**Hand truck with a fold-out load support**

**Who needs it, and why**
- Delivery crews move crates, cartons and kegs from van to shop.
- Bulky, light cartons overhang an ordinary nose plate, so crews carry a second truck. One truck should do both jobs.

**Loads and handling**
- 227 kg centred on the nose.
- 136 kg spread along the fold-out support.
- Either load tips back with at most 600 N from both hands together, with a foot on the axle.
- The crew also needs a central hold for one hand while the other steadies the load.

**Size and mass**
- Nose support at least 400 mm wide and 150 mm deep. Its front edge enters a 5 mm gap.
- Fold-out support for cartons 550 mm deep.
- Parked with the support stowed: at most 500 mm deep and 560 mm wide.
- Grips between 1,000 and 1,350 mm above the floor.
- At most 15 kg, to be lifted into a van.

**Duty and environment**
- Daily use on pavements, cobbles, thresholds and kerbs, in rain and winter salt.
- A puncture must never stop a round.
- The stowed support stays up while the truck is wheeled, works with one hand and has no loose parts.

**Service**
- A depot can change a bent handle, nose, support or wheel with ordinary hand tools.

**Business**
- 8,000 a year.
- Middle of the market: cost matters, but so does a long life.
- Processes and suppliers are open.

## Design

## What the two loads ask for

The brief asks for 227 kg on the nose (2,230 N) and 136 kg on the fold-out support (1,330 N).

- **Nose:** the load's centre lies 113 mm ahead of the rails' mid-plane. 2,230 N × 0.113 m = 252 N m, or 126 N m a side.
- **Support:** its centre lies 312.5 mm ahead. 1,330 N × 0.3125 m = 416 N m, or 208 N m a side. The lighter load is the harder one.
- **Wheel:** half of 2,230 N plus half the truck's weight is about 1,180 N. I use 1,330 N.
- **Hands:** mid-grip is 1,031 mm above the axle, and the support's load is 425.5 mm ahead of it. 1,330 × 425.5 / 1,031 = 549 N, so I take 280 N a hand.

## Carrying long cartons without a long truck

| Choice | Alternative | Why it loses |
|---|---|---|
| Folding U of tube | Folding plate, 201 × 650 mm | At 8 mm thick it sees 96 MPa where the tube sees 84, and weighs 2.8 kg instead of 0.84, more than friction at the pivots would hold up |
| Riveted aluminium ladder | Welded aluminium ladder | Welding roughly halves the yield of 6061-T6, just where the rails are highly stressed |
| Cast nose | Bent plate | Wings, lugs and pivot pads become separate pieces to weld on and line up |
| Foam tyres | Air tyres | They puncture |
| Foam tyres | Solid rubber | About 2.2 litres a tyre × 0.8 kg/litre more = 1.8 kg each, which takes the truck past 15 kg |

The U stows between the rails, where it adds nothing to the parked depth. Its 27 mm tube lies inside their 35 mm depth, so a load still leans on the rails. The narrow braces are cranked back to make room and serve as its upper stop.

## Rails that serve every neighbour

Each rail is a 25 × 35 mm channel, open inward. A 4 mm deep groove outside takes the axle bracket's key and hides the lower handle bolt's head. A hollow 1.5 mm deep along the web cradles the handle.

A 280 N pull puts 232 N m on the rail at its lowest rivet holes. The section there has a modulus of about 2,400 mm³, so it sees 96 MPa against a yield of 240 MPa. Below that, a nested channel 293 mm long shares the bending.

A closed box as top brace, with two rivets an end in front and two behind, stiffens the ladder. Each narrow brace has one rivet an end.

## The lower joint

Three M8 bolts a side clamp nose lug, reinforcement, rail and axle bracket. They are spread over 74 mm and drawn to 15 kN each. At a friction of 0.2, each face holds 3 kN × 74 mm = 222 N m against 208 N m. Beyond that, the bolts' plain shanks bear.

The bracket seats only on the groove's floor. Its plate clears the rail's 2 mm lips by 0.5 mm, since they would bend under 45 kN.

## The nose, and the U that lies on it

The blade is 457 × 190 mm and 10 mm thick, bevelled to 2.5 mm in front. The lowered U presses on it 188 mm ahead of the pivot with 416 / 0.188 = 2,210 N. At the rear of the windows that gives 294 N m on 325 mm of metal: 54 MPa nominal. The peak where the blade meets the cheeks is estimated at 124 MPa, still to be tested, against 210 MPa for A356-T6. An 8 mm blade would raise it 1.56 times and leave little for a bump.

## Staying up without a catch

A catch is one more thing to release and can rattle. Instead, each leg is pinched between two nylon saddles by disc springs. A steel sleeve sets the springs' squeeze, so the pivot bolt is simply drawn tight. Drag is estimated at 7 N m, or 3.5 N m when oily. The U's weight asks for 0.84 kg × 9.81 × 0.328 m = 2.7 N m.

## Wheels, axle and hands

The wheels are 254 mm across. To climb a 15 mm threshold from rest takes 0.53 of the weight on them; 200 mm wheels need 0.62. The nose's wings keep the load off the tyres.

The axle stands still and each wheel turns on two sealed bearings, so the truck steers easily. The axle's bending is 1,330 N × 63 mm = 84 N m, or 213 MPa in 15.875 mm bar with a yield of 500 MPa. The edges of its spring pin holes see an estimated 380 MPa at worst, with the truck upright or tipped 60°, still to be tested.

The handles sweep back and outward. Two M6 bolts squeeze each into its rail's cradle. A channel loop on the same bolts gives the central hold.

## Pieces and processes at 8,000 a year

This volume pays for extrusion dies, casting dies, moulds and press tools.

| Pieces | Material | Process | What it asks |
|---|---|---|---|
| Rails, reinforcements | 6061-T6 | Extrude, saw, drill, anodise | Constant section; 0.3 mm play a side when nested |
| Top brace | 6063-T6 | Extrude, saw, drill, anodise | Even 2 mm wall |
| Narrow braces | 6061-T6 | Crank soft flat bar, bring to T6, drill | 20 mm bend radius |
| Handles, extension | 6061-T6 tube, 27 × 3 | Bend in T4, age to T6, pierce or drill | One 87 mm former |
| Loop | 6063-T6 | Extrude, bend, drill | Low flanges |
| Nose plate | A356-T6 | Gravity die cast, mill, drill, powder coat | 2° draft, fillets, bare clamp faces |
| Axle brackets | A380 | Die cast, drill, ream, powder coat | 4 mm web in a deep rim |
| Axle | C45 | Saw and cross-drill bright bar | Stock diameter |
| Rim halves | DC01 | Draw, trim, pierce | Sloping wall |
| Hub flanges | S355 | Pierce, blank | Webs at least as wide as the sheet is thick |
| Hub tubes | S235 | Turn, weld, bore | Bearing seats bored after welding |
| Tyres | Polyurethane foam | Mould | Tread segments draw outward |
| Saddles, caps, grips | PA6, PP, TPE | Injection mould | Draft |

Bought: bearings, bolts, locknuts, washers, sleeves, disc springs, pins and rivets. The visible black handle bolts and cap washers are zinc flake coated.

## Building it

1. Rivet the ladder.
2. Put the reinforcements on the nose lugs and lower the ladder over them.
3. Fit brackets and main bolts loosely.
4. Build saddles and springs onto the U, then fit it with its pivot bolts.
5. Pass the axle through, so that it lines up the brackets, then tighten. Drive in the spring pins.
6. Build and fit the wheels.
7. Fit loop, handles, caps and grips.

## Check against the brief

| Target | Verdict |
|---|---|
| 227 kg on nose | Nose, rails and axle hold 227 kg by calculation; brackets and wheels to be tested |
| 136 kg on support | U and nose hold 136 kg by calculation; the lower joint's grip, pivots, brackets and wheels to be tested |
| Tipping pull, 600 N | Met: 489 N and 549 N, plus up to 14 N for the truck |
| Central hold | Provided: loop top at 1,065 mm; its flange edges lie under the palm, so comfort is to be tested |
| Nose 400 × 150 mm | Met: 457 mm, and 180 mm clear of the wings |
| 5 mm gap | Met: 2.5 mm edge, then a bevel |
| Cartons 550 mm deep | Met: 609 mm ahead of the wings |
| 500 mm deep, 560 mm wide | Met: 448 and 502 mm |
| Grips 1,000–1,350 mm | Met: about 1,110 to 1,204 mm |
| 15 kg | Met: 12.8 kg with 0.4 g/cm³ foam |
| No punctures | Met: no air in the tyres |
| Support stays up, one hand, no loose parts | No loose parts; one hand moves it with about (7 + 2.7) / 0.638 = 15 N at its end; drag to be tested, also worn and oily |
| Cobbles and kerbs | Not met with 136 kg on the support: the lower joint can slip from about 1.07 g and the nose yields at about 1.7 g; the rest to be tested, above all the rim lips |
| Rain and salt | To be tested |
| Depot repair | Met for the named modules, if spare handles come with their grips on; the riveted ladder is changed whole |
| Middle-market cost | Not costed; pieces, tools and assembly have to be priced at 8,000 a year |
| Long life | Not shown: fatigue at the rails' rivet holes, the axle's pin holes and the nose's cheeks has to be worked out for a crew's daily rounds, then tested |

Weak spots, of which the first two stay open:

- The lower joint's friction has only 7% in hand with 136 kg on the support, and the 0.2 behind it is assumed; slip is to be tested. A bump above about 1.07 g can shift the joint until the shanks bear, so before release it needs larger bolts or a wider spread, sized from a measured kerb drop.
- A hard pull on one grip alone may leave little margin in the loop and cap; it needs a test, and before that a sum for the stresses in both.
- The upper main bolt's head lies behind the tyre, so the wheel comes off first.
- The cap's washer rests on a spacer and overlaps the cap by only 0.8 mm.

## A nose too weak for kerbs

By the estimated peak, the nose yields at a bump of about 1.7 g with 136 kg on the support, even with its T6 treatment; a load that arrives suddenly already counts double, and a broken blade would drop the cartons on someone's feet. Before release, the blade must be made stronger where it meets the cheeks, by an amount worked out from a measured kerb drop. The model doesn't have this change yet: it still shows the blade that is too weak.

design.py (build123d, millimetres) builds the pieces and their assembly, and ends with product, the parts list, where each made piece names the folder of its shop programs. Its other words: bodies: what moves as one, the first standing still; joins: how the copies of a body hold; joints: a tree, each at 0 in the pose drawn; holds_by: the pair that keeps a setting, or hand, or load; stops: copies that meet at the end of a range; rolls: how it runs on the floor; rocks: how it rocks; order: each copy with the way it comes from, and how far; show: about six seconds of the product at work; along: threaded on before the wire is fixed; carries: the load of its use; yearly: how many are made in a year; spec: the ratings, loads, sizes and flows of such a product.

FILE: design.py
"""Aluminium hand truck with a folding nose extension. Rated 227 kg; the grips lever the nose up at 4.6 to 1."""
from math import asin, degrees, hypot, radians, tan

from build123d import *


# x = 0 is the middle of the truck, y = 0 the middle of the rails, z = 0 the floor.
PLAY, CAST_PLAY = 0.3, 0.6  # a side
EDGE_R, DRAFT = 0.5, 1

# Rails and their reinforcements
FRAME_W, RAIL_W, RAIL_D, RAIL_L = 312, 25, 35, 936
RAIL_Z, WALL, WEB_T = 14, 3, 4  # the rail's lower end, the wall of all channels, and the rail's web
GROOVE_W, GROOVE_D, LIP = 16, 4, 2  # T-groove in the outer face
CRADLE = 1.5  # depth of a hollow along the web, into which the bolts draw the handle so that it can't rock
LINER_W, LINER_L = 23, 293
RAIL_X = FRAME_W / 2
WEB_X = RAIL_X - GROOVE_D - WEB_T
NESTED_D = RAIL_D - 2 * (WALL + PLAY)

# Braces
BRACE_H, BRACE_EDGE, BRACE_Z, BRACE_PITCH = 35, 1.5, 328, 236
BRACE_T = 8  # a drum of the rated weight, tipped 45 degrees, bends it to 150 MPa
CRANK_X, CRANK_ANGLE, CRANK_R = 128, 45, 20
TOP_H, TOP_PITCH, TOP_LINE, LINE_DEPTH = 76, 60, 8, 0.3  # a fine line is extruded below the top brace's upper edge
TOP_WALL = 2
RIVET_D, RIVET_HOLE, RIVET_X = 5, 5.1, 140
BRACE_L = 2 * (WEB_X - EDGE_R)
BRACE_ZS = [BRACE_Z + i * BRACE_PITCH for i in (0, 1)]
TOP_ZS = [BRACE_Z + 2 * BRACE_PITCH + i * TOP_PITCH for i in (0, 1)]
TOP_Z = sum(TOP_ZS) / 2

# Bolts of class 8.8, locknuts of class 05: M8 drawn to 25 N m (15 kN), M6 to 5 N m (4 kN), which the handle tubes bear
M6, M8, M6_HOLE, M8_HOLE, WASHER_T = 6, 8, 6.6, 8.5, 1.6
PIVOT_Z, MAIN_BOLT_Z, HANDLE_BOLT_Z, BOLT_PITCH = 27, 56, 892, 45
MAIN_BOLT_L, PIVOT_BOLT_L, THREAD_L = 70, 120, 22  # ISO 4014: plain shanks pass the rails
MAIN_ZS = [MAIN_BOLT_Z, MAIN_BOLT_Z + BOLT_PITCH]
LOWER_ZS = [PIVOT_Z, *MAIN_ZS]  # all three clamp nose, rail and axle bracket; at a friction of 0.2 each face holds 220 N m
HANDLE_ZS = [HANDLE_BOLT_Z, HANDLE_BOLT_Z + BOLT_PITCH]

# Handles, grips, loop and caps
TUBE_D, TUBE_WALL, BEND_R = 27, 3, 87  # one tube and one former for handles and extension
HANDLE_STEM, HANDLE_BEND, HANDLE_ARM, HANDLE_SPLAY = 153, 53, 165, 20
HANDLE_X, HANDLE_Z = WEB_X + CRADLE - TUBE_D / 2, TOP_Z + TOP_H / 2 + 1
HANDLE_END = Pos(BEND_R, 0, HANDLE_STEM) * Rot(Y=HANDLE_BEND) * Pos(-BEND_R, 0, HANDLE_ARM)
GRIP_D, GRIP_L, FINGERS, FINGER_PITCH, FINGER_RIDGE = 33, 117, 4, 24, 3
GRIP_BORE, GRIP_DEPTH = 26.5, 110  # as moulded; the tube stretches it by 2 to 10%
LEAD_IN, VENT_D = 1, 3  # chamfers on tube and grip, and a hole in the grip's end for the air
GRIP_MOUTH = HANDLE_END * Pos(Z=-GRIP_DEPTH)
LOOP_W, LOOP_T, LOOP_H, LOOP_R = 32, 10, 196, 105
LOOP_WEB_X = HANDLE_X - TUBE_D / 2 - WALL
LOOP_X = LOOP_WEB_X + LOOP_T / 2
CAP_W, CAP_X, CAP_SKIRT, CAP_TOP, CAP_R = 42, 3, 23, 6, 6
CAP_SPACER_D = 10  # takes the upper bolt's squeeze off the cap
CAP_WALL = CAP_X - PLAY
CAP_BOLT_Z = HANDLE_ZS[1] - RAIL_Z - RAIL_L

# Nose plate
NOSE_W, NOSE_D, NOSE_R, BEVEL_W, NOSE_EDGE = 457, 190, 28, 20, 2.5
NOSE_T, FOOT_R = 10, 9
NOSE_DRAFT = 2
WING_Y, WING_T, WING_H = -RAIL_D / 2 - CAST_PLAY, 10, 114
NOSE_Y = WING_Y - NOSE_D
HEEL_Y, HEEL_T, HEEL_H, CHEEK_X, CHEEK_T = 23, 8, 45, 115.5, 8.5
WINDOW = [(41, -55, 12), (27, -174, 6), (201, -174, 11), (107, -55, 6)]  # x, y, corner radius
LUG_X, LUG_W, LUG_H = WEB_X - WALL, NESTED_D - 2 * (WALL + CAST_PLAY), 111
SOLE_T = RAIL_Z - 2  # ties the lug to the blade, and holds the reinforcement up until it is bolted
SEAT_X, SEAT_Z, SEAT_W, CUTTER_D, CUTTER_R = 120, 44, 20, 20, 2  # milled seats on the cheeks
PAD_W, PAD_STOCK = 22, 2.5  # cast pads for the extension's pivots, milled with the seats

# Extension. Each leg turns on a sleeve that its bolt clamps to the pad, and is pinched between two saddles
EXTENSION_L, PIVOT_TAIL = 650, 12.5
SLEEVE_D, SLEEVE_L, PIVOT_HOLE = 12, 38, 12.2  # the sleeve's length sets the springs
SADDLE_D, SADDLE_T, SADDLE_H = 24, 2.5, 5
PIVOT_WASHER_T, THRUST_WASHER_T, SEAT_WASHER_T, SEAT_WASHER_D = 2, 2.5, 3, 28
# Two nested pairs of disc springs, back to back: squeezed 1.1 of their 1.8 mm, they press with 1.1 kN (0.97 kN after 0.3 mm of wear).
# Both legs together drag with 7 N m, or 3.5 N m when oily, against 2.7 N m of weight at most
SPRING_D, SPRING_T, SPRING_FREE = 25, 0.7, 1.6
LEG_X = BEND_R + TUBE_D / 2
SLEEVE_X = LEG_X - TUBE_D - SADDLE_T
SPRING_X = (LEG_X + SADDLE_T + THRUST_WASHER_T + SLEEVE_X + SLEEVE_L) / 2
PAD_X = SLEEVE_X + SLEEVE_L + SEAT_WASHER_T
PAD_Z = PIVOT_Z - SEAT_WASHER_D / 2 - CUTTER_R
BRACE_SET = (RAIL_D + TUBE_D) / 2 - WALL  # the narrow braces are cranked back, so that the extension stows against them
LOWERED = 90 + round(degrees(asin((PIVOT_Z - TUBE_D / 2 - NOSE_T) / -(NOSE_Y + BEVEL_W))), 1)  # its legs lie on the blade

# Wheels
WHEEL_D, TYRE_W, CROWN, WHEEL_X, AXLE_Y, RIM_D = 254, 64, 8, 219, 113, 140
AXLE_Z = WHEEL_D / 2
TREAD_GROOVES, TREAD_PITCH, TREAD_W, TREAD_DEPTH = 4, 12, 2.5, 4
DISH = [(52, 0), (60, 22), (RIM_D / 2, 26)]  # radius and depth of a rim half on the tyre's side
RIM_T, RIM_R, RIM_PCD, RIM_BOLTS, TYRE_SQUEEZE = 2.5, 5, 76, 4, 1.5
BEARING_BORE, BEARING_D = 15.9, 34.925  # 5/8 x 1 3/8 x 1/2 in flanged wheel bearing
BEARING_W, BEARING_FLANGE, BEARING_NOSE, RACE_D, BALL_D = 10.2, 1.6, 2.5, 23, 5
HUB_D, HUB_L, HUB_X, HUB_BORE = 40, 50, 179, BEARING_D - 0.03  # press seats for that bearing, bored after welding
FLANGE_D, FLANGE_T = 93, 4  # welded to the hub, it bears knocks on the tyre from the side
FLANGE_HOLE, RIM_HOLE = HUB_D + 0.4, HUB_D + 0.6

# Axle and axle brackets
AXLE_D, AXLE_HOLE, AXLE_CHAMFER = 15.875, 16, 1  # 5/8 in cold-drawn bar (500 MPa yield), for that bearing's bore
AXLE_RELIEF = 18  # leaves a short land, in which the loaded axle bends without prising its bracket
AXLE_WASHER_T, END_PLAY, AXLE_TAIL = 3, 1, 7
PIN_D, PIN_L, PIN_SLOT, PIN_SLOT_W, SPLIT_PIN_D = 3, 26, 3.8, 4.5, 4
PIN_TILT = 30  # with the truck tipped for wheeling, the spring pins' holes lie level, where bending leaves the axle unstressed
BOSS_X = HUB_X - BEARING_NOSE - AXLE_WASHER_T
OUTER_WASHER_X = HUB_X + HUB_L + BEARING_NOSE + END_PLAY
PIN_X = RAIL_X - GROOVE_D + PIN_D / 2
SPLIT_PIN_X = OUTER_WASHER_X + AXLE_WASHER_T + SPLIT_PIN_D / 2
AXLE_L = 2 * (SPLIT_PIN_X + AXLE_TAIL)
LIP_RELIEF = 0.5  # the bracket clears the rail's lips: only its key bears, on the groove's floor and in line with the bolts
BRACKET_X, KEY_H = RAIL_X + LIP_RELIEF, GROOVE_D + LIP_RELIEF
BRACKET_T, BRACKET_WEB, BOSS_R = BOSS_X - BRACKET_X, 4, 12.5  # a deep rim bears knocks from the side
BRACKET = [(-10, 17, 10), (19, 17, 20), (132, 126, 13.5), (114.5, 146, 13.5), (68, 111, 70), (-10, 111, 10)]  # y, z, corner radius
BRACKET_POCKET = [(-5.5, 65, 2.5), (9, 65, 8.5), (9, 47, 8.5), (-5.5, 47, 2.5), (-5.5, 36, 2.5), (9, 36, 9), (9, 21.5, 2), (16.5, 21.5, 10),
                  (112.5, 114, 2.5), (100.5, 117.5, 8), (100.5, 129, 2.5), (70, 105.5, 75), (8.5, 105.5, 5), (8.5, 92, 8), (-5.5, 92, 2.5)]
BRACKET_HOLES = [(AXLE_Y, AXLE_Z, AXLE_HOLE), *[(0, z, M8_HOLE) for z in LOWER_ZS]]

ON_BASE = (Align.CENTER, Align.CENTER, Align.MIN)
HANGING = (Align.CENTER, Align.CENTER, Align.MAX)
BY_TOP = (Align.CENTER, Align.MAX)


def rounded(*corners):
    """A face through corners (u, v, radius)."""
    with BuildSketch() as outline:
        with BuildLine():
            FilletPolyline([c[:2] for c in corners], radius=[c[2] for c in corners], close=True)
        make_face()
    return outline.face()


def symmetric(*half):
    """The same, for corners that are mirrored about the u axis."""
    return rounded(*half, *[(u, -v, r) for u, v, r in reversed(half)])


def drafted(sketch, depth, angle, radius=1):
    """Prisms on a sketch that narrow by a draft angle and end in a rounded edge."""
    prisms = []
    for face in sketch.faces():
        base = Plane(face if depth > 0 else -face)
        pull = Axis(base.location)
        with BuildPart() as prism:
            extrude(face, abs(depth), dir=pull.direction)
            draft(prism.faces().filter_by(pull, reverse=True), base, angle)
            fillet(prism.faces().sort_by(pull)[-1].edges(), radius)
        prisms.append(prism.part)
    return prisms


def core_pin(hole, depth):
    """A tapered pin, down from z = 0, a little under the size of its hole."""
    r = hole / 2 - 0.25
    return Solid.make_cone(r - depth * tan(radians(1.5 * DRAFT)), r, depth, Plane.XY.offset(-depth))


def bolt_line(zs, base=0):
    """Places for holes along x at the heights zs, in a piece whose origin is at the height base."""
    return [Plane.YZ * Pos(0, z - base) for z in zs]


def channel(depth, width):
    """A channel with its back on u = 0 and its flanges toward -u."""
    return symmetric((0, width / 2, 2), (-depth, width / 2, 1), (-depth, width / 2 - WALL, 1), (-WALL, width / 2 - WALL, EDGE_R))


def rail_section():
    out, inside, slot = RAIL_D / 2, RAIL_D / 2 - WALL, GROOVE_W / 2
    with BuildSketch() as section:
        add(symmetric((-GROOVE_D, inside - LIP, EDGE_R), (-LIP, inside - LIP, EDGE_R), (-LIP, slot, EDGE_R), (0, slot, EDGE_R),
                      (0, out, WALL), (-RAIL_W, out, 1), (-RAIL_W, inside, 1), (WEB_X - RAIL_X, inside, EDGE_R)))
        with Locations((HANDLE_X - RAIL_X, 0)):
            Circle(TUBE_D / 2, mode=Mode.SUBTRACT)
    return section.face()


def make_rail():
    with BuildPart() as rail:
        extrude(rail_section(), RAIL_L)
        with Locations(bolt_line(LOWER_ZS, RAIL_Z)):
            Hole(M8_HOLE / 2)
        with Locations(bolt_line(HANDLE_ZS, RAIL_Z)):
            Hole(M6_HOLE / 2)
        # Rivet holes pass both flanges, so that one rail serves either side
        with Locations([Plane.XZ * Pos(RIVET_X - RAIL_X, z - RAIL_Z) for z in BRACE_ZS + TOP_ZS]):
            Hole(RIVET_HOLE / 2)
    return rail.part


def make_reinforcement():
    with BuildPart() as liner:
        extrude(channel(LINER_W, NESTED_D), LINER_L)
        with Locations(bolt_line(LOWER_ZS, RAIL_Z)):
            Hole(M8_HOLE / 2)
    return liner.part


def top_brace_section():
    with BuildSketch() as section:  # a closed box
        RectangleRounded(NESTED_D, TOP_H, TOP_WALL + 1)
        offset(amount=-TOP_WALL, mode=Mode.SUBTRACT)
        with Locations((LINE_DEPTH - NESTED_D / 2, TOP_H / 2 - TOP_LINE)):
            Circle(1, align=(Align.MAX, Align.CENTER), mode=Mode.SUBTRACT)
    return section.face()


def make_top_brace():
    with BuildPart() as brace:
        extrude(Plane.YZ * top_brace_section(), BRACE_L / 2, both=True)
        with Locations(Plane.XZ), GridLocations(2 * RIVET_X, TOP_PITCH, 2, 2):
            Hole(RIVET_HOLE / 2)
    return brace.part


def make_narrow_brace():
    half = [(CRANK_X - BRACE_SET / tan(radians(CRANK_ANGLE)), BRACE_SET), (CRANK_X, 0), (BRACE_L / 2, 0)]
    with BuildPart() as brace:
        with BuildLine():
            FilletPolyline([(-x, y) for x, y in reversed(half)] + half, radius=CRANK_R)
        with BuildSketch(Plane.YZ.offset(-BRACE_L / 2)):
            RectangleRounded(BRACE_T, BRACE_H, BRACE_EDGE)
        sweep()
        with Locations(Plane.XZ), GridLocations(2 * RIVET_X, 0, 2, 1):
            Hole(RIVET_HOLE / 2)
    return brace.part


def splay(side):
    """Turns a handle, which is bent toward +x, to point backward and outward."""
    return Rot(Z=90 - side * HANDLE_SPLAY)


def make_handle(side):
    knee = HANDLE_STEM + BEND_R * tan(radians(HANDLE_BEND / 2))
    with BuildPart() as handle:
        with BuildLine():
            FilletPolyline((0, 0, 0), (0, 0, knee), HANDLE_END.position, radius=BEND_R)
        with BuildSketch():
            Circle(TUBE_D / 2)
            Circle(TUBE_D / 2 - TUBE_WALL, mode=Mode.SUBTRACT)
        sweep()
        chamfer([end.outer_wire().edge() for end in handle.faces().filter_by(GeomType.PLANE)], LEAD_IN)
        with Locations(splay(side).inverse()), Locations(bolt_line(HANDLE_ZS, HANDLE_Z)):
            Hole(M6_HOLE / 2)
    return handle.part


def make_grip():
    r = GRIP_D / 2
    with BuildPart() as grip:
        with BuildSketch(Plane.XZ):
            add(rounded((0, 0, 0), (r + 1, 0, 1), (r + 1, 5, 1), (r, 8, 1), (r, GRIP_L, 11), (0, GRIP_L, 0)))
        revolve()
        # Finger ridges: beads about an axis nearer the underside, which fade into the flanks
        with BuildSketch(Plane.XZ), Locations((r, GRIP_DEPTH / 2)), GridLocations(0, FINGER_PITCH, 1, FINGERS):
            add(symmetric((-r / 2, 9, 0), (-1, 9, 0), (FINGER_RIDGE, 1.5, 4)))
        revolve(axis=Axis((r / 3, 0, 0), (0, 0, 1)))
        with BuildSketch():
            Circle(GRIP_BORE / 2)
        extrude(amount=GRIP_DEPTH, taper=DRAFT / 2, mode=Mode.SUBTRACT)
        with Locations(Rot(X=180)):
            CounterSinkHole(VENT_D / 2, GRIP_BORE / 2 + LEAD_IN, counter_sink_angle=60)
    return grip.part


def loop_section():
    return Pos(LOOP_T / 2, 0) * channel(LOOP_T, LOOP_W)


def make_loop():
    top = LOOP_H - LOOP_T / 2
    with BuildPart() as loop:
        with BuildLine(Plane.XZ):
            FilletPolyline((-LOOP_X, 0), (-LOOP_X, top), (LOOP_X, top), (LOOP_X, 0), radius=LOOP_R)
        with BuildSketch(), Locations((-LOOP_X, 0)):
            add(loop_section())
        sweep()
        with Locations(bolt_line(HANDLE_ZS, HANDLE_Z)):
            Hole(M6_HOLE / 2)
    return loop.part


def cap_room():
    """What the rail and the handle take up inside a cap."""
    r, corner = TUBE_D / 2 + PLAY, CAP_R - CAP_WALL
    with BuildPart() as room:
        with BuildSketch(Plane.YZ.offset(-RAIL_W), mode=Mode.PRIVATE) as mouth, Locations((0, CAP_TOP - CAP_WALL)):
            RectangleRounded(CAP_W - 2 * CAP_WALL, 2 * CAP_SKIRT, corner + 1, align=BY_TOP)
        add(drafted(mouth.sketch, RAIL_W + PLAY, DRAFT, corner))
        extrude(symmetric((HANDLE_X - RAIL_X + r, r, TUBE_D / 2), (-RAIL_W, r + 0.5, 0)), 2 * CAP_TOP)
    return room.part


def make_rail_cap():
    w, mouth = CAP_W / 2, Plane.YZ.offset(-RAIL_W)
    with BuildPart() as cap:
        with BuildSketch(mouth):
            add(rounded((-w, -CAP_SKIRT, 0), (w, -CAP_SKIRT, 0), (w, CAP_TOP, CAP_R + 1), (-w, CAP_TOP, CAP_R + 1)))
        extrude(amount=RAIL_W + CAP_X)
        draft(cap.faces().filter_by(Axis.X, reverse=True), mouth, DRAFT)
        fillet(cap.faces().sort_by(Axis.X)[-1].edges().sort_by(Axis.Z)[1:], CAP_R)
        add(cap_room(), mode=Mode.SUBTRACT)
        # A boss in the rail's groove, round the spacer of the upper bolt
        with BuildSketch(Plane.YZ.offset(CAP_X / 2), mode=Mode.PRIVATE) as boss, Locations((0, CAP_BOLT_Z)):
            Circle(GROOVE_W / 2 - PLAY)
        add(drafted(boss.sketch, -GROOVE_D - CAP_X / 2, DRAFT))
        fillet(cap.edges(Select.NEW), 0.8)
        with BuildSketch(Plane.YZ.offset(-GROOVE_D)), Locations((0, CAP_BOLT_Z)):
            Circle(CAP_SPACER_D / 2 + PLAY)
        extrude(amount=GROOVE_D + CAP_X, taper=DRAFT, mode=Mode.SUBTRACT)
    return cap.part


def make_extension():
    knee = EXTENSION_L - PIVOT_TAIL - LEG_X
    with BuildPart() as extension:
        with BuildLine(Plane.XZ):
            Line((-BEND_R, -PIVOT_TAIL), (-BEND_R, knee))
            CenterArc((0, knee), BEND_R, 180, -180)
            Line((BEND_R, knee), (BEND_R, -PIVOT_TAIL))
        with BuildSketch(Plane.XY.offset(-PIVOT_TAIL)), Locations((-BEND_R, 0)):
            Circle(TUBE_D / 2)
            Circle(TUBE_D / 2 - TUBE_WALL, mode=Mode.SUBTRACT)
        sweep()
        chamfer(extension.edges().group_by(Axis.Z)[0].group_by(Edge.length)[-1], EDGE_R)
        with Locations(Plane.YZ):
            Hole(PIVOT_HOLE / 2)
    return extension.part


def make_saddle():
    """Gives the round leg a flat friction face."""
    with BuildPart() as saddle:
        with BuildSketch():
            Circle(SADDLE_D / 2)
            Circle((SLEEVE_D + PLAY) / 2, mode=Mode.SUBTRACT)
        extrude(amount=SADDLE_H)
        draft(saddle.faces().filter_by(GeomType.CYLINDER), Plane.XY, DRAFT)
        with Locations(Plane.YZ * Pos(0, SADDLE_T + TUBE_D / 2)):
            Hole(TUBE_D / 2)
    return saddle.part

def nose_casting():
    """The nose plate as it leaves the gravity die. Two side cores form the lugs and the backs of the wings."""
    half, cheek, back, lean = NOSE_W / 2, CHEEK_X + CHEEK_T, HEEL_Y + HEEL_T, tan(radians(NOSE_DRAFT))
    with BuildPart() as nose:
        # Blade: solid, to carry the load, and bevelled to slide under it
        with BuildSketch():
            add(rounded((0, WING_Y, 0), (0, NOSE_Y, 0), (half, NOSE_Y, NOSE_R), (half, WING_Y, 0)))
        extrude(amount=NOSE_T)
        top = nose.faces().sort_by(Axis.Z)[-1]
        free_edges = [e for e in top.edges() if e.center().X > 1 and e.center().Y < WING_Y - 1]
        chamfer(free_edges, BEVEL_W, NOSE_T - NOSE_EDGE, reference=top)
        # Wing, which keeps the load off the tyre
        with BuildPart() as wing:
            with BuildSketch(Plane.YZ), Locations((WING_Y, 0)):
                add(rounded((0, 0, 0), (0, WING_H, 0), (WING_H * lean - WING_T, WING_H, 0), (-WING_T, 0, 0)))
            extrude(amount=half)
            split(bisect_by=Plane((half, 0, 0), z_dir=(-1, 0, -lean)))
            fillet(wing.faces().sort_by(Axis.X)[-1].edges().sort_by(Axis.Y)[0], 2)
        split(bisect_by=Plane((cheek, WING_Y, 0), z_dir=(-0.75 * lean, -1, 0)))
        # Cheek and heel, round the recess for the extension
        with BuildSketch(Plane.YZ):
            add(rounded((WING_Y - 1, 0, 0), (back, 0, 0), (back - HEEL_H * lean, HEEL_H - 4, 3), (HEEL_Y - 2, HEEL_H + 3, 15),
                        (RAIL_D / 2 - 2, WING_H, 3), (WING_Y - 1, WING_H, 0)))
        extrude(amount=cheek)
        with BuildPart(mode=Mode.SUBTRACT) as recess:
            with BuildSketch(Plane.XY.offset(NOSE_T)), Locations((0, HEEL_Y)):
                RectangleRounded(2 * CHEEK_X, 2 * RAIL_D, FOOT_R + 1, align=BY_TOP)
            extrude(amount=WING_H)
            draft(recess.faces().filter_by(Axis.Z, reverse=True), Plane.XY.offset(NOSE_T), -NOSE_DRAFT)
        fillet(nose.edges().sort_by_distance((CHEEK_X, WING_Y - WING_T, WING_H / 2))[0], 4)
        fillet(nose.edges().sort_by_distance((CHEEK_X, 0, NOSE_T))[0], FOOT_R)
        # Lug in the reinforcement's channel, on a sole that joins the wing
        side, toe = LUG_W / 2, WING_Y - WING_T / 2
        lug = rounded((toe, -SOLE_T, 0), (side, -SOLE_T, 0), (side, LUG_H, 6), (-side, LUG_H, 6), (-side, SOLE_T, 2.5), (toe, SOLE_T, 0))
        add(drafted(Plane.YZ.offset(cheek) * lug, LUG_X - cheek, NOSE_DRAFT))
        split(bisect_by=Plane.XY)
        behind = nose.edges().filter_by_position(Axis.X, cheek - 0.1, LUG_X + 0.1).filter_by_position(Axis.Y, toe, back)
        fillet(behind.filter_by(Edge.is_interior), 2)
        # Pad for the extension's pivot
        with BuildSketch(Plane.XY.offset(NOSE_T), mode=Mode.PRIVATE) as pad, Locations((PAD_X - PAD_STOCK, 0)):
            RectangleRounded(cheek - PAD_X, PAD_W, 4, align=(Align.MIN, Align.CENTER))
        add(drafted(pad.sketch, PIVOT_Z + SEAT_WASHER_D / 2 - NOSE_T, NOSE_DRAFT, 2))
        fillet(nose.edges(Select.NEW), 2)
        # Window
        add(drafted(Pos(Z=NOSE_T) * rounded(*WINDOW), -2 * NOSE_T, 2 * NOSE_DRAFT), mode=Mode.SUBTRACT)
        # Dimple in which the end of the extension's leg swings
        with Locations(Pos(BEND_R, 0, PIVOT_Z) * Rot(X=90)):
            Sphere(hypot(PIVOT_TAIL, TUBE_D / 2) + 1, mode=Mode.SUBTRACT)
        mirror(about=Plane.YZ)
    return nose.part


def make_nose_plate():
    with BuildPart() as nose:
        add(nose_casting())
        for x, z in (SEAT_X, SEAT_Z), (PAD_X, PAD_Z):
            with BuildPart(mode=Mode.SUBTRACT) as cut:
                with BuildSketch(Plane.XY.offset(z)), GridLocations(2 * x - CUTTER_D, 0, 2, 1):
                    SlotCenterToCenter(SEAT_W, CUTTER_D, rotation=90)
                extrude(amount=WING_H)
                fillet(cut.edges().group_by(Axis.Z)[0], CUTTER_R)
        with Locations(bolt_line(LOWER_ZS)):
            Hole(M8_HOLE / 2)
    return nose.part


def bracket_casting(side):
    """An axle bracket as it leaves the die, which parts on the face toward the rail."""
    axle = (AXLE_Y, AXLE_Z)
    with BuildPart() as bracket:
        add(drafted(Plane.YZ * rounded(*BRACKET), BRACKET_T, 2 * DRAFT))
        # Inner face: a hollow key for the rail's groove, and a boss with a slot for the spring pin
        with BuildSketch(Plane.YZ, mode=Mode.PRIVATE) as raised:
            with Locations(axle):
                Circle(BOSS_R)
            with Locations((0, (PIVOT_Z + MAIN_ZS[1]) / 2)):
                SlotCenterToCenter(MAIN_ZS[1] - PIVOT_Z, GROOVE_W - 2 * PLAY, rotation=90)
        add(drafted(raised.sketch, -KEY_H, 3 * DRAFT))
        fillet(bracket.faces().filter_by_position(Axis.X, -0.01, 0.01)[0].inner_wires().edges(), 0.6)
        with BuildSketch(Plane.YZ.offset(-KEY_H), mode=Mode.PRIVATE) as slot, Locations(axle):
            SlotCenterToCenter(2 * BOSS_R, PIN_SLOT_W, rotation=PIN_TILT)
        add(drafted(slot.sketch, PIN_SLOT, 5 * DRAFT), mode=Mode.SUBTRACT)
        with BuildSketch(Plane.YZ.offset(-KEY_H), mode=Mode.PRIVATE) as hollows:
            for low, high in zip(LOWER_ZS, MAIN_ZS):
                with Locations((0, (low + high) / 2)):
                    SlotOverall(high - low - 2 * M8_HOLE, GROOVE_W / 2, rotation=90)
        add(drafted(hollows.sketch, KEY_H, 5 * DRAFT), mode=Mode.SUBTRACT)
        # Outer face: a pocket inside the rim; the holes are cored from both sides
        add(drafted(Plane.YZ.offset(BRACKET_T) * rounded(*BRACKET_POCKET), BRACKET_WEB - BRACKET_T, 3 * DRAFT), mode=Mode.SUBTRACT)
        for y, z, hole in BRACKET_HOLES:
            pins = [Pos(Z=BRACKET_T) * core_pin(hole, BRACKET_T), Rot(X=180) * Pos(Z=KEY_H) * core_pin(hole, KEY_H)]
            with Locations(Plane.YZ * Pos(y, z)):
                add(pins, mode=Mode.SUBTRACT)
        with Locations(Plane.YZ * Pos(*axle, BRACKET_T)):
            add(core_pin(AXLE_RELIEF, BRACKET_T - BRACKET_WEB), mode=Mode.SUBTRACT)
        if side < 0:
            mirror(about=Plane.YZ, mode=Mode.REPLACE)
    return bracket.part


def make_axle_bracket(side):
    with BuildPart() as bracket:
        add(bracket_casting(side))
        for y, z, hole in BRACKET_HOLES:
            with Locations(Plane.YZ * Pos(y, z)):
                Hole(hole / 2)
    return bracket.part


def make_axle():
    with BuildPart() as axle:
        Cylinder(AXLE_D / 2, AXLE_L)
        chamfer(axle.edges().filter_by(GeomType.CIRCLE), AXLE_CHAMFER)
        for d, x in (PIN_D, PIN_X), (SPLIT_PIN_D, SPLIT_PIN_X):
            with Locations(Plane.XZ), GridLocations(0, 2 * x, 1, 2):
                Hole(d / 2)
    return axle.part


def dish():
    """The shell of a rim half as it is drawn, with its lip untrimmed."""
    foot, knee, lip = map(Vector, DISH)
    with BuildPart() as shell:
        with BuildSketch(Plane.XZ):
            with BuildLine():
                FilletPolyline((0, 0), foot, knee, 2 * lip - knee, radius=(RIM_R + RIM_T, RIM_R))
                offset(amount=RIM_T, side=Side.LEFT)
            make_face()
        revolve()
    return shell.part


def make_rim_half():
    with BuildPart() as rim:
        add(dish())
        Cylinder(RIM_D / 2, TYRE_W, mode=Mode.INTERSECT)
        Hole(RIM_HOLE / 2)
        with PolarLocations(RIM_PCD / 2, RIM_BOLTS):
            Hole(M8_HOLE / 2)
    return rim.part


def make_hub_tube():
    with BuildPart() as hub:
        Cylinder(HUB_D / 2, HUB_L, align=ON_BASE)
        Hole(HUB_BORE / 2)
        chamfer(hub.edges().filter_by(GeomType.CIRCLE), EDGE_R)
    return hub.part


def make_hub_flange():
    with BuildPart() as flange:
        Cylinder(FLANGE_D / 2, FLANGE_T, align=ON_BASE)
        Hole(FLANGE_HOLE / 2)
        with PolarLocations(RIM_PCD / 2, RIM_BOLTS):
            Hole(M8_HOLE / 2)
    return flange.part


def make_tyre():
    """Puncture-proof, of dense polyurethane foam."""
    r, w = WHEEL_D / 2, TYRE_W / 2
    foot, knee, lip = (Vector(u, v + TYRE_SQUEEZE) for u, v in DISH)
    bead, shoulder = (foot + knee) / 2, Vector(r - CROWN, w - 3)
    with BuildPart() as tyre:
        with BuildSketch(Plane.XZ) as section:
            with BuildLine():
                FilletPolyline((bead.X - 0.5, 0), bead, knee, lip, radius=RIM_R)  # squeezed between the rim halves
                ThreePointArc(lip, ((lip.X + r) / 2, w), shoulder)
                TangentArc((r, 0), shoulder, tangent=(0, 1))
                mirror(about=Plane.XZ)
            make_face()
            fillet(section.vertices().filter_by_position(Axis.X, shoulder.X - 1, shoulder.X + 1), 9)
            for at in GridLocations(0, TREAD_PITCH, 1, TREAD_GROOVES).local_locations:
                with Locations(at * Pos(r - CROWN * (at.position.Y / shoulder.Y) ** 2)):
                    SlotOverall(2 * TREAD_DEPTH, TREAD_W, mode=Mode.SUBTRACT)
                fillet(section.vertices(Select.LAST).sort_by(Axis.X)[-2:], 1.5)
        revolve()
    return tyre.part


# Standard parts

def hexagon(flats, height):
    with BuildPart() as head:
        Cylinder(flats / 2 + 1.1, height, align=ON_BASE)
        chamfer(head.edges().filter_by(GeomType.CIRCLE), 1.2)
        with BuildSketch():
            RegularPolygon(flats / 2, 6, major_radius=False)
        extrude(amount=height, mode=Mode.INTERSECT)
    return head.part


def make_hex_bolt(length, d=M8, flats=13, head=5.3):
    with BuildPart() as bolt:
        add(hexagon(flats, head))
        Cylinder(d / 2, length, align=HANGING)
        chamfer(bolt.edges().sort_by(Axis.Z)[0], 0.6)
    return bolt.part


def make_button_screw(d, length, across, head, key):
    with BuildPart() as screw:
        with BuildSketch(Plane.XZ):
            with BuildLine():
                side = Polyline((0.65 * key, head), (0, head), (0, -length), (d / 2, -length), (d / 2, 0), (across / 2, 0), (across / 2, 0.5))
                RadiusArc(side @ 0, side @ 1, across / 2 + 1)
            make_face()
        revolve()
        chamfer(screw.edges().sort_by(Axis.Z)[0], 0.6)
        with BuildSketch(Plane.XY.offset(head)):
            RegularPolygon(key / 2, 6, major_radius=False)
        extrude(amount=-0.6 * head, mode=Mode.SUBTRACT)
    return screw.part


def make_nut(d, flats, body, collar):
    with BuildPart() as nut:
        add(hexagon(flats, body))
        Cylinder(0.47 * flats, body + collar, align=ON_BASE)
        fillet(nut.edges().sort_by(Axis.Z)[-1], 1)
        Hole(d / 2)
    return nut.part


def make_ring(bore, outside, height):
    with BuildPart() as ring:
        Cylinder(outside / 2, height, align=ON_BASE)
        Hole(bore / 2)
    return ring.part


def make_spring_washer(bore=12.2):
    """At its free height, so that the stack stands into both its washers by its preload."""
    with BuildPart() as washer:
        with BuildSketch(Plane.XZ):
            Polygon((bore / 2, 0), (SPRING_D / 2, SPRING_FREE - SPRING_T), (SPRING_D / 2, SPRING_FREE), (bore / 2, SPRING_T))
        revolve()
    return washer.part


def make_blind_rivet(length, grip, across=9.5, head=1.5, bulb=7, mandrel=3):
    """As it is set, with the stump of its mandrel left inside."""
    with BuildPart() as rivet:
        with BuildSketch(Plane.XZ):
            with BuildLine():
                side = Polyline((0, head), (0, -grip), (RIVET_D / 2, -grip), (RIVET_D / 2, 0), (across / 2, 0))
                TangentArc(side @ 0, side @ 1, tangent=(1, 0))
            make_face()
            add(rounded((0, -grip, 0), (bulb / 2, -grip, 0), (bulb / 2, 1 - length, 2), (0, 1 - length, 0)))
        revolve()
        Cylinder(mandrel / 2, head, align=ON_BASE, mode=Mode.SUBTRACT)
    return rivet.part


def make_bearing_outer_ring():
    with BuildPart() as ring:
        Cylinder(BEARING_D / 2, BEARING_W, align=HANGING)
        Cylinder(BEARING_D / 2 + BEARING_FLANGE, BEARING_FLANGE, align=ON_BASE)
        Hole(RACE_D / 2 + 0.05)
        with Locations((0, 0, -BEARING_W / 2)):
            Torus(RACE_D / 2 + 1, BALL_D / 2 + 0.05, mode=Mode.SUBTRACT)
    return ring.part


def make_bearing_inner_ring():
    with BuildPart() as ring:
        add(make_ring(BEARING_BORE, RACE_D, BEARING_W + BEARING_NOSE))
        with Locations((0, 0, BEARING_W / 2)):
            Torus(RACE_D / 2 + 1, BALL_D / 2)  # the row of balls
    return ring.part


def make_split_pin(shank=3.7):
    """With its legs spread."""
    neck = AXLE_D / 2 + 2
    with BuildPart() as pin:
        with BuildLine(Plane.XZ):
            FilletPolyline((shank / 4, neck), (shank / 4, -neck - 1), (7.5, -neck - 4), radius=2.5)
        with BuildSketch(Plane.XY.offset(neck)):
            Circle(shank / 2)
            split(bisect_by=Plane.YZ.offset(0.05))
        sweep()
        mirror(about=Plane.YZ)
        with BuildSketch(Plane.XZ), Locations((0, neck + 2.5)):
            Circle(shank)
            Circle(shank / 2, mode=Mode.SUBTRACT)
        extrude(amount=shank / 2 + 0.05, both=True)
    return pin.part


# Places of the copies: the left ones first, then the right ones

def across(x, zs, y=0, inward=False):
    """With z pointing away from the middle of the truck, or toward it."""
    return [Pos(side * x, y, z) * Rot(Y=-90 * side if inward else 90 * side) for side in (-1, 1) for z in zs]


def on_axle(x, inward=False):
    return across(x, [AXLE_Z], AXLE_Y, inward)


def on_pivot(x, inward=False):
    return across(x, [PIVOT_Z], 0, inward)


def upright(x, z):
    return [Pos(-x, 0, z) * Rot(Z=180), Pos(x, 0, z)]


def on_flange(face, zs):
    """On the front (-1) or the back (1) of the rails."""
    return [Pos(side * RIVET_X, face * RAIL_D / 2, z) * Rot(X=-90 * face) for side in (-1, 1) for z in zs]


HANDLES = [Pos(side * HANDLE_X, 0, HANDLE_Z) * splay(side) for side in (-1, 1)]
GRIPS = [at * GRIP_MOUTH for at in HANDLES]
AXLE = Pos(0, AXLE_Y, AXLE_Z) * Rot(Y=90) * Rot(Z=PIN_TILT)

if __name__ == "__main__":
    rail, reinforcement, brace, cap = make_rail(), make_reinforcement(), make_narrow_brace(), make_rail_cap()
    grip, saddle = make_grip(), make_saddle()
    tyre, rim, hub, flange = make_tyre(), make_rim_half(), make_hub_tube(), make_hub_flange()
    short_rivet = make_blind_rivet(10, WALL + PLAY + TOP_WALL)  # setting it draws that play shut
    long_rivet = make_blind_rivet(16, WALL + BRACE_T)
    main_bolt, pivot_bolt, rim_bolt = (make_hex_bolt(length) for length in (MAIN_BOLT_L, PIVOT_BOLT_L, 20))
    handle_bolt, cap_bolt = (make_button_screw(M6, length, 10.5, 3.3, 4) for length in (45, 55))
    nut_m8, nut_m6 = make_nut(M8, 13, 6.8, 2.4), make_nut(M6, 10, 5.2, 1.8)
    washer, cap_washer, axle_washer = make_ring(8.4, 16, WASHER_T), make_ring(6.4, 12, WASHER_T), make_ring(17, 30, AXLE_WASHER_T)
    pivot_washer = make_ring(8.4, SADDLE_D, PIVOT_WASHER_T)
    thrust_washer, seat_washer = make_ring(13, SEAT_WASHER_D, THRUST_WASHER_T), make_ring(9, SEAT_WASHER_D, SEAT_WASHER_T)
    sleeve, cap_spacer = make_ring(8.4, SLEEVE_D, SLEEVE_L), make_ring(6.4, CAP_SPACER_D, GROOVE_D + CAP_X)
    spring_washer, split_pin = make_spring_washer(), make_split_pin()
    spring_pin = make_ring(1.8, PIN_D, PIN_L)  # shut to its hole from 3.4 across, and without its slit
    outer_ring, inner_ring = make_bearing_outer_ring(), make_bearing_inner_ring()
    pivot_head_x = SLEEVE_X - PIVOT_WASHER_T
    spring_stack = [(True, SPRING_T), (True, 0), (False, 0), (False, SPRING_T)]
    hub_ends = on_axle(HUB_X, inward=True) + on_axle(HUB_X + HUB_L)
    rim_holes = PolarLocations(RIM_PCD / 2, RIM_BOLTS).locations
    assembly = Compound(children=[
        Location() * make_nose_plate(),  # Nose plate-1
        *[at * rail for at in upright(RAIL_X, RAIL_Z)],  # Rail
        *[at * reinforcement for at in upright(WEB_X, RAIL_Z)],  # Reinforcement
        Pos(0, 0, TOP_Z) * make_top_brace(),  # Top brace-1
        *[Pos(0, WALL + (BRACE_T - RAIL_D) / 2, z) * brace for z in BRACE_ZS],  # Narrow brace
        *[at * short_rivet for at in on_flange(-1, TOP_ZS) + on_flange(1, TOP_ZS)],  # Short rivet
        *[at * long_rivet for at in on_flange(-1, BRACE_ZS)],  # Long rivet
        Pos(-BRACKET_X, 0, 0) * make_axle_bracket(-1),  # Left axle bracket-1
        Pos(BRACKET_X, 0, 0) * make_axle_bracket(1),  # Right axle bracket-1
        *[at * washer for at in across(BOSS_X, MAIN_ZS) + across(SEAT_X, MAIN_ZS, inward=True) + on_pivot(BOSS_X)],  # Main washer
        *[at * main_bolt for at in across(BOSS_X + WASHER_T, MAIN_ZS)],  # Main bolt
        *[at * nut_m8 for at in across(SEAT_X - WASHER_T, MAIN_ZS, inward=True)],  # Main nut
        Pos(0, 0, PIVOT_Z) * make_extension(),  # Extension-1
        *[at * saddle for at in on_pivot(SLEEVE_X) + on_pivot(LEG_X + SADDLE_T, inward=True)],  # Saddle
        *[at * sleeve for at in on_pivot(SLEEVE_X)],  # Pivot sleeve
        *[at * thrust_washer for at in on_pivot(LEG_X + SADDLE_T)],  # Thrust washer
        *[at * Pos(Z=z) * spring_washer for inward, z in spring_stack for at in on_pivot(SPRING_X, inward)],  # Spring washer
        *[at * seat_washer for at in on_pivot(PAD_X, inward=True)],  # Seat washer
        *[at * pivot_washer for at in on_pivot(pivot_head_x)],  # Pivot washer
        *[at * pivot_bolt for at in on_pivot(pivot_head_x, inward=True)],  # Pivot bolt
        *[at * nut_m8 for at in on_pivot(BOSS_X + WASHER_T)],  # Pivot nut
        HANDLES[0] * make_handle(-1),  # Left handle-1
        HANDLES[1] * make_handle(1),  # Right handle-1
        *[at * grip for at in GRIPS],  # Grip
        Pos(0, 0, HANDLE_Z) * make_loop(),  # Loop-1
        *[at * cap for at in upright(RAIL_X, RAIL_Z + RAIL_L)],  # Rail cap
        *[at * handle_bolt for at in across(RAIL_X - GROOVE_D, HANDLE_ZS[:1])],  # Handle bolt
        *[at * cap_spacer for at in across(RAIL_X - GROOVE_D, HANDLE_ZS[1:])],  # Cap spacer
        *[at * cap_washer for at in across(RAIL_X + CAP_X, HANDLE_ZS[1:])],  # Cap washer
        *[at * cap_bolt for at in across(RAIL_X + CAP_X + WASHER_T, HANDLE_ZS[1:])],  # Cap bolt
        *[at * nut_m6 for z in HANDLE_ZS for at in across(LOOP_WEB_X, [z], inward=True)],  # Handle nut
        AXLE * make_axle(),  # Axle-1
        *[AXLE * Pos(0, PIN_L / 2, x) * Rot(X=90) * spring_pin for x in (-PIN_X, PIN_X)],  # Spring pin
        *[at * axle_washer for at in on_axle(BOSS_X) + on_axle(OUTER_WASHER_X)],  # Axle washer
        *[AXLE * Pos(Z=x) * Rot(X=-90) * split_pin for x in (-SPLIT_PIN_X, SPLIT_PIN_X)],  # Split pin
        *[at * tyre for at in on_axle(WHEEL_X)],  # Tyre
        *[at * rim for at in on_axle(WHEEL_X, inward=True) + on_axle(WHEEL_X)],  # Rim half
        *[at * hub for at in on_axle(HUB_X)],  # Hub tube
        *[at * flange for at in on_axle(WHEEL_X - RIM_T, inward=True)],  # Hub flange
        *[at * hole * rim_bolt for at in on_axle(WHEEL_X + RIM_T) for hole in rim_holes],  # Rim bolt
        *[at * hole * nut_m8 for at in on_axle(WHEEL_X - RIM_T - FLANGE_T, inward=True) for hole in rim_holes],  # Rim nut
        *[at * outer_ring for at in hub_ends],  # Bearing outer ring
        *[at * Pos(Z=-BEARING_W) * inner_ring for at in hub_ends],  # Bearing inner ring
    ])

SIDES = {1: "Left", 2: "Right"}
UP, FRONT, BACK = [0, 0, 1], [0, -1, 0], [0, 1, 0]
OUT, IN = {1: [-1, 0, 0], 2: [1, 0, 0]}, {1: [1, 0, 0], 2: [-1, 0, 0]}
ALONG_PINS = list(AXLE.y_axis.direction)
RATING, EXTENSION_RATING = 2230, 1330  # N


def made(folder, material, finish):
    return {"folder": folder, "material": material, "finish": finish}


def bought(name, **more):
    return {"bought": name, "finish": "zinc steel", **more}

def shank_bolt(length):
    thread = {"male": True, "d": M8, "pitch": 1.25, "from": [0, 0, THREAD_L - length], "to": [0, 0, -length]}
    return bought(f"hexagon bolt ISO 4014 M8 x {length}, class 8.8", material="bolt steel 23MnB4", threads=[thread])


def copies(name, *numbers):
    return [f"{name}-{n}" for n in numbers]


def put(names, way, travel):
    return {"put": names, "from": way, "travel": travel}


def side_set(name, n, count=2):
    return copies(name, *range((n - 1) * count + 1, n * count + 1))


def wheel(n):
    return [f"Tyre-{n}", f"Hub tube-{n}", f"Hub flange-{n}", *copies("Rim half", n, n + 2), *copies("Bearing outer ring", n, n + 2),
            *side_set("Rim bolt", n, RIM_BOLTS), *side_set("Rim nut", n, RIM_BOLTS)]


def lower_joint_steps(n):
    """The nuts stay loose until the pivot bolts are in and the axle has lined up its brackets."""
    return [put([f"{SIDES[n]} axle bracket-1"], OUT[n], 30), put(side_set("Main washer", n), OUT[n], 30), put(side_set("Main bolt", n), OUT[n], 80),
            put(side_set("Main washer", n + 2), IN[n], 30), put(side_set("Main nut", n), IN[n], 30)]


def leg_steps(n):
    """On the bench: the sleeve carries the saddles and the springs."""
    outer = [f"Saddle-{n + 2}", f"Thrust washer-{n}", *copies("Spring washer", n, n + 2, n + 4, n + 6)]
    return [put([f"Pivot sleeve-{n}"], OUT[n], 45), put([f"Saddle-{n}"], IN[n], 20), *[put([name], OUT[n], 20) for name in outer]]


def pivot_steps(n):
    return [put([f"Pivot washer-{n}", f"Seat washer-{n}"], FRONT, 40), put([f"Pivot bolt-{n}"], IN[n], PIVOT_BOLT_L + 2),
            put([f"Main washer-{n + 8}"], OUT[n], 30), put([f"Pivot nut-{n}"], OUT[n], 30)]


def wheel_steps(n):
    steps = [{"put": [f"Hub tube-{n}"]}, put([f"Hub flange-{n}"], OUT[n], 30),
             put([f"Rim half-{n}"], OUT[n], 60), put([f"Tyre-{n}"], OUT[n], 80), put([f"Rim half-{n + 2}"], OUT[n], 60),
             put(side_set("Rim bolt", n, RIM_BOLTS), OUT[n], 60), put(side_set("Rim nut", n, RIM_BOLTS), IN[n], 60),
             put([f"Bearing outer ring-{n}", f"Bearing inner ring-{n}"], IN[n], 30),
             put([f"Bearing outer ring-{n + 2}", f"Bearing inner ring-{n + 2}"], OUT[n], 40)]
    return [put([f"Axle washer-{n}"], OUT[n], 90), {"group": f"wheel {n}", "steps": steps}, put([f"@wheel {n}"], OUT[n], 90),
            put([f"Axle washer-{n + 2}"], OUT[n], 30), put([f"Split pin-{n}"], ALONG_PINS, 30)]


def handle_steps(n):
    return [put([f"{SIDES[n]} handle-1"], UP, 150),
            *[put([f"{name}-{n}"], OUT[n], 40) for name in ("Rail cap", "Cap spacer", "Cap washer")],
            put([f"Handle bolt-{n}", f"Cap bolt-{n}"], OUT[n], 70), put(copies("Handle nut", n, n + 2), IN[n], 30),
            put([f"Grip-{n}"], list(GRIPS[n - 1].z_axis.direction), GRIP_L)]


BLACK_FLAKE = "black zinc flake"  # to ISO 10683 with a black top coat, for 480 h of salt spray
STAINLESS = {"material": "stainless steel 304", "finish": "stainless steel"}
BEARING = bought("flanged ball bearing 15.9 x 34.925 x 12.7, sealed", material="bearing steel 100Cr6")

product = {
    "name": "Aluminium hand truck with folding nose extension",
    "yearly": 8000,
    "pieces": {
        "Nose plate": made("nose_plate", "aluminium A356", "#b4bcc2 paint"),  # heat treated to T6 (210 MPa yield) before machining
        "Rail": made("rail", "aluminium 6061-T6", "aluminium"),
        "Reinforcement": made("reinforcement", "aluminium 6061-T6", "aluminium"),
        "Top brace": made("top_brace", "aluminium 6063-T6", "aluminium"),
        "Narrow brace": made("narrow_brace", "aluminium 6061-T6", "aluminium"),
        "Left axle bracket": made("left_axle_bracket", "aluminium A380", "dark grey paint"),
        "Right axle bracket": made("right_axle_bracket", "aluminium A380", "dark grey paint"),
        "Extension": made("extension", "aluminium 6061-T6", "aluminium"),
        "Saddle": made("saddle", "PA6", "grey plastic"),
        "Left handle": made("left_handle", "aluminium 6061-T6", "aluminium"),
        "Right handle": made("right_handle", "aluminium 6061-T6", "aluminium"),
        "Grip": made("grip", "TPE", "black plastic"),
        "Loop": made("loop", "aluminium 6063-T6", "aluminium"),
        "Rail cap": made("rail_cap", "PP", "black plastic"),
        "Axle": made("axle", "steel C45", "zinc steel"),
        "Tyre": made("tyre", "foam", "black rubber"),
        "Rim half": made("rim_half", "steel DC01", "#6e7072 paint"),
        "Hub tube": made("hub_tube", "mild steel S235", "#6e7072 paint"),
        "Hub flange": made("hub_flange", "structural steel S355", "#6e7072 paint"),
        "Short rivet": bought("blind rivet DIN 7337 5 x 10", material="cold-heading steel C10C", set=True),
        "Long rivet": bought("blind rivet DIN 7337 5 x 16", material="cold-heading steel C10C", set=True),
        "Main washer": bought("ISO7089 M8"),
        "Main bolt": shank_bolt(MAIN_BOLT_L),
        "Main nut": bought("ISO7040 M8"),
        "Pivot bolt": shank_bolt(PIVOT_BOLT_L),
        "Pivot sleeve": bought("spacer sleeve 12 x 8.4 x 38, cold drawn", material="steel C45"),
        "Pivot washer": bought("washer ISO 7093 8.4 x 24 x 2", **STAINLESS),
        "Thrust washer": bought("washer BS 4320 form C 13 x 28 x 2.5", **STAINLESS),
        "Seat washer": bought("washer ISO 7094 9 x 28 x 3", **STAINLESS),
        "Spring washer": bought("disc spring DIN 2093 C 25 x 12.2 x 0.7", material="spring steel", flexible=True),
        "Pivot nut": bought("ISO7040 M8"),
        "Handle bolt": bought("ISO7380 M6x45", material="bolt steel 23MnB4", finish=BLACK_FLAKE),
        "Cap spacer": bought("spacer sleeve 10 x 6.4 x 7", material="mild steel S235"),
        "Cap washer": bought("ISO7089 M6", material="mild steel S235", finish=BLACK_FLAKE),
        "Cap bolt": bought("ISO7380 M6x55", material="bolt steel 23MnB4", finish=BLACK_FLAKE),
        "Handle nut": bought("ISO7040 M6"),
        "Spring pin": bought("spring pin ISO 8752 3 x 26", material="spring steel"),
        "Axle washer": bought("ISO7089 M16"),
        "Split pin": bought("split pin ISO 1234 4 x 28", material="mild steel S235", set=True),
        "Rim bolt": bought("ISO4017 M8x20"),
        "Rim nut": bought("ISO7040 M8"),
        "Bearing outer ring": BEARING,
        "Bearing inner ring": BEARING,
    },
    "bodies": {"frame": [], "extension": ["Extension-1", *copies("Saddle", 1, 2, 3, 4)], "left wheel": wheel(1), "right wheel": wheel(2)},
    "joins": [
        *[[f"Grip-{n}", f"{SIDES[n]} handle-1", "press"] for n in SIDES],  # blown on with air through the vent
        *[[f"Spring pin-{n}", "Axle-1", "press"] for n in SIDES],
        *[[f"Hub flange-{n}", f"Hub tube-{n}", "weld"] for n in SIDES],  # in a jig: a 3 mm MIG fillet round the tube, on the side of the nuts
        *[[ring, f"Hub tube-{n}", "press"] for n in SIDES for ring in copies("Bearing outer ring", n, n + 2)],
    ],
    "joints": [
        {"name": "extension", "type": "hinge", "on": "frame", "moves": "extension", "at": [0, 0, PIVOT_Z], "axis": [1, 0, 0],
         "range": [0, LOWERED], "holds_by": ["Pivot washer-1", "Saddle-1"]},  # both legs drag alike
        *[{"name": name, "type": "hinge", "on": "frame", "moves": name, "at": [x, AXLE_Y, AXLE_Z], "axis": [1, 0, 0]}
          for name, x in (("left wheel", -WHEEL_X), ("right wheel", WHEEL_X))],
    ],
    "stops": [{"joint": "extension", "at": 0, "between": ["Extension-1", "Narrow brace-2"]},
              {"joint": "extension", "at": LOWERED, "between": ["Extension-1", "Nose plate-1"]}],
    "rolls": {"along": FRONT, "wheels": [["left wheel", "Tyre-1"], ["right wheel", "Tyre-2"]]},
    # It has no runners: the hands tip it back on its tyres, from standing on its nose to lying on its grips
    "rocks": {"axis": [-1, 0, 0], "centre": [0, AXLE_Y, AXLE_Z], "range": [0, 93.9]},
    "order": [
        {"put": ["Nose plate-1"]}, *[put([f"Reinforcement-{n}"], OUT[n], 30) for n in SIDES],
        {"group": "ladder", "steps": [
            {"put": ["Rail-1"]}, put(["Top brace-1", *copies("Narrow brace", 1, 2)], IN[1], 30), put(["Rail-2"], OUT[2], 30),
            put(copies("Short rivet", 1, 2, 3, 4) + copies("Long rivet", 1, 2, 3, 4), FRONT, 30), put(copies("Short rivet", 5, 6, 7, 8), BACK, 30)]},
        put(["@ladder"], UP, LINER_L + 10), *lower_joint_steps(1), *lower_joint_steps(2),
        {"group": "extension", "steps": [{"put": ["Extension-1"]}, *leg_steps(1), *leg_steps(2)]},
        put(["@extension"], FRONT, 60), *pivot_steps(1), *pivot_steps(2),
        put(["Axle-1"], OUT[2], AXLE_L), put(copies("Spring pin", 1, 2), ALONG_PINS, 50), *wheel_steps(1), *wheel_steps(2),
        put(["Loop-1"], UP, 100), *handle_steps(1), *handle_steps(2),
    ],
    "show": [
        {"move": {"extension": LOWERED}, "seconds": 1.2},
        {"move": {"rock": 35}, "seconds": 1},
        {"move": {"roll": 600}, "seconds": 2},
        {"move": {"rock": 0}, "seconds": 1},
        {"move": {"extension": 0}, "seconds": 1},
    ],
    "carries": [{"on": ["Nose plate-1"], "newtons": RATING}],
    "spec": {
        "size": [None, None, 1200], "grams": 12800,  # with tyres of 0.4 g/cm3
        "loads": [{"on": "Nose plate-1", "newtons": RATING, "way": [0, 0, -1], "at": [0, WING_Y - NOSE_D / 2, NOSE_T]},
                  # The load is spread along the extension, and only while that lies on the blade
                  {"joint": "extension", "newton_metres": round(EXTENSION_RATING * (EXTENSION_L / 2 - PIVOT_TAIL) / 1000)},
                  *[{"on": f"Tyre-{n}", "newtons": 1330, "way": UP} for n in SIDES],  # 136 kg a wheel
                  *[{"on": f"Grip-{n}", "newtons": 280, "way": BACK} for n in SIDES]],  # the pull that tips either rated load
    },
}
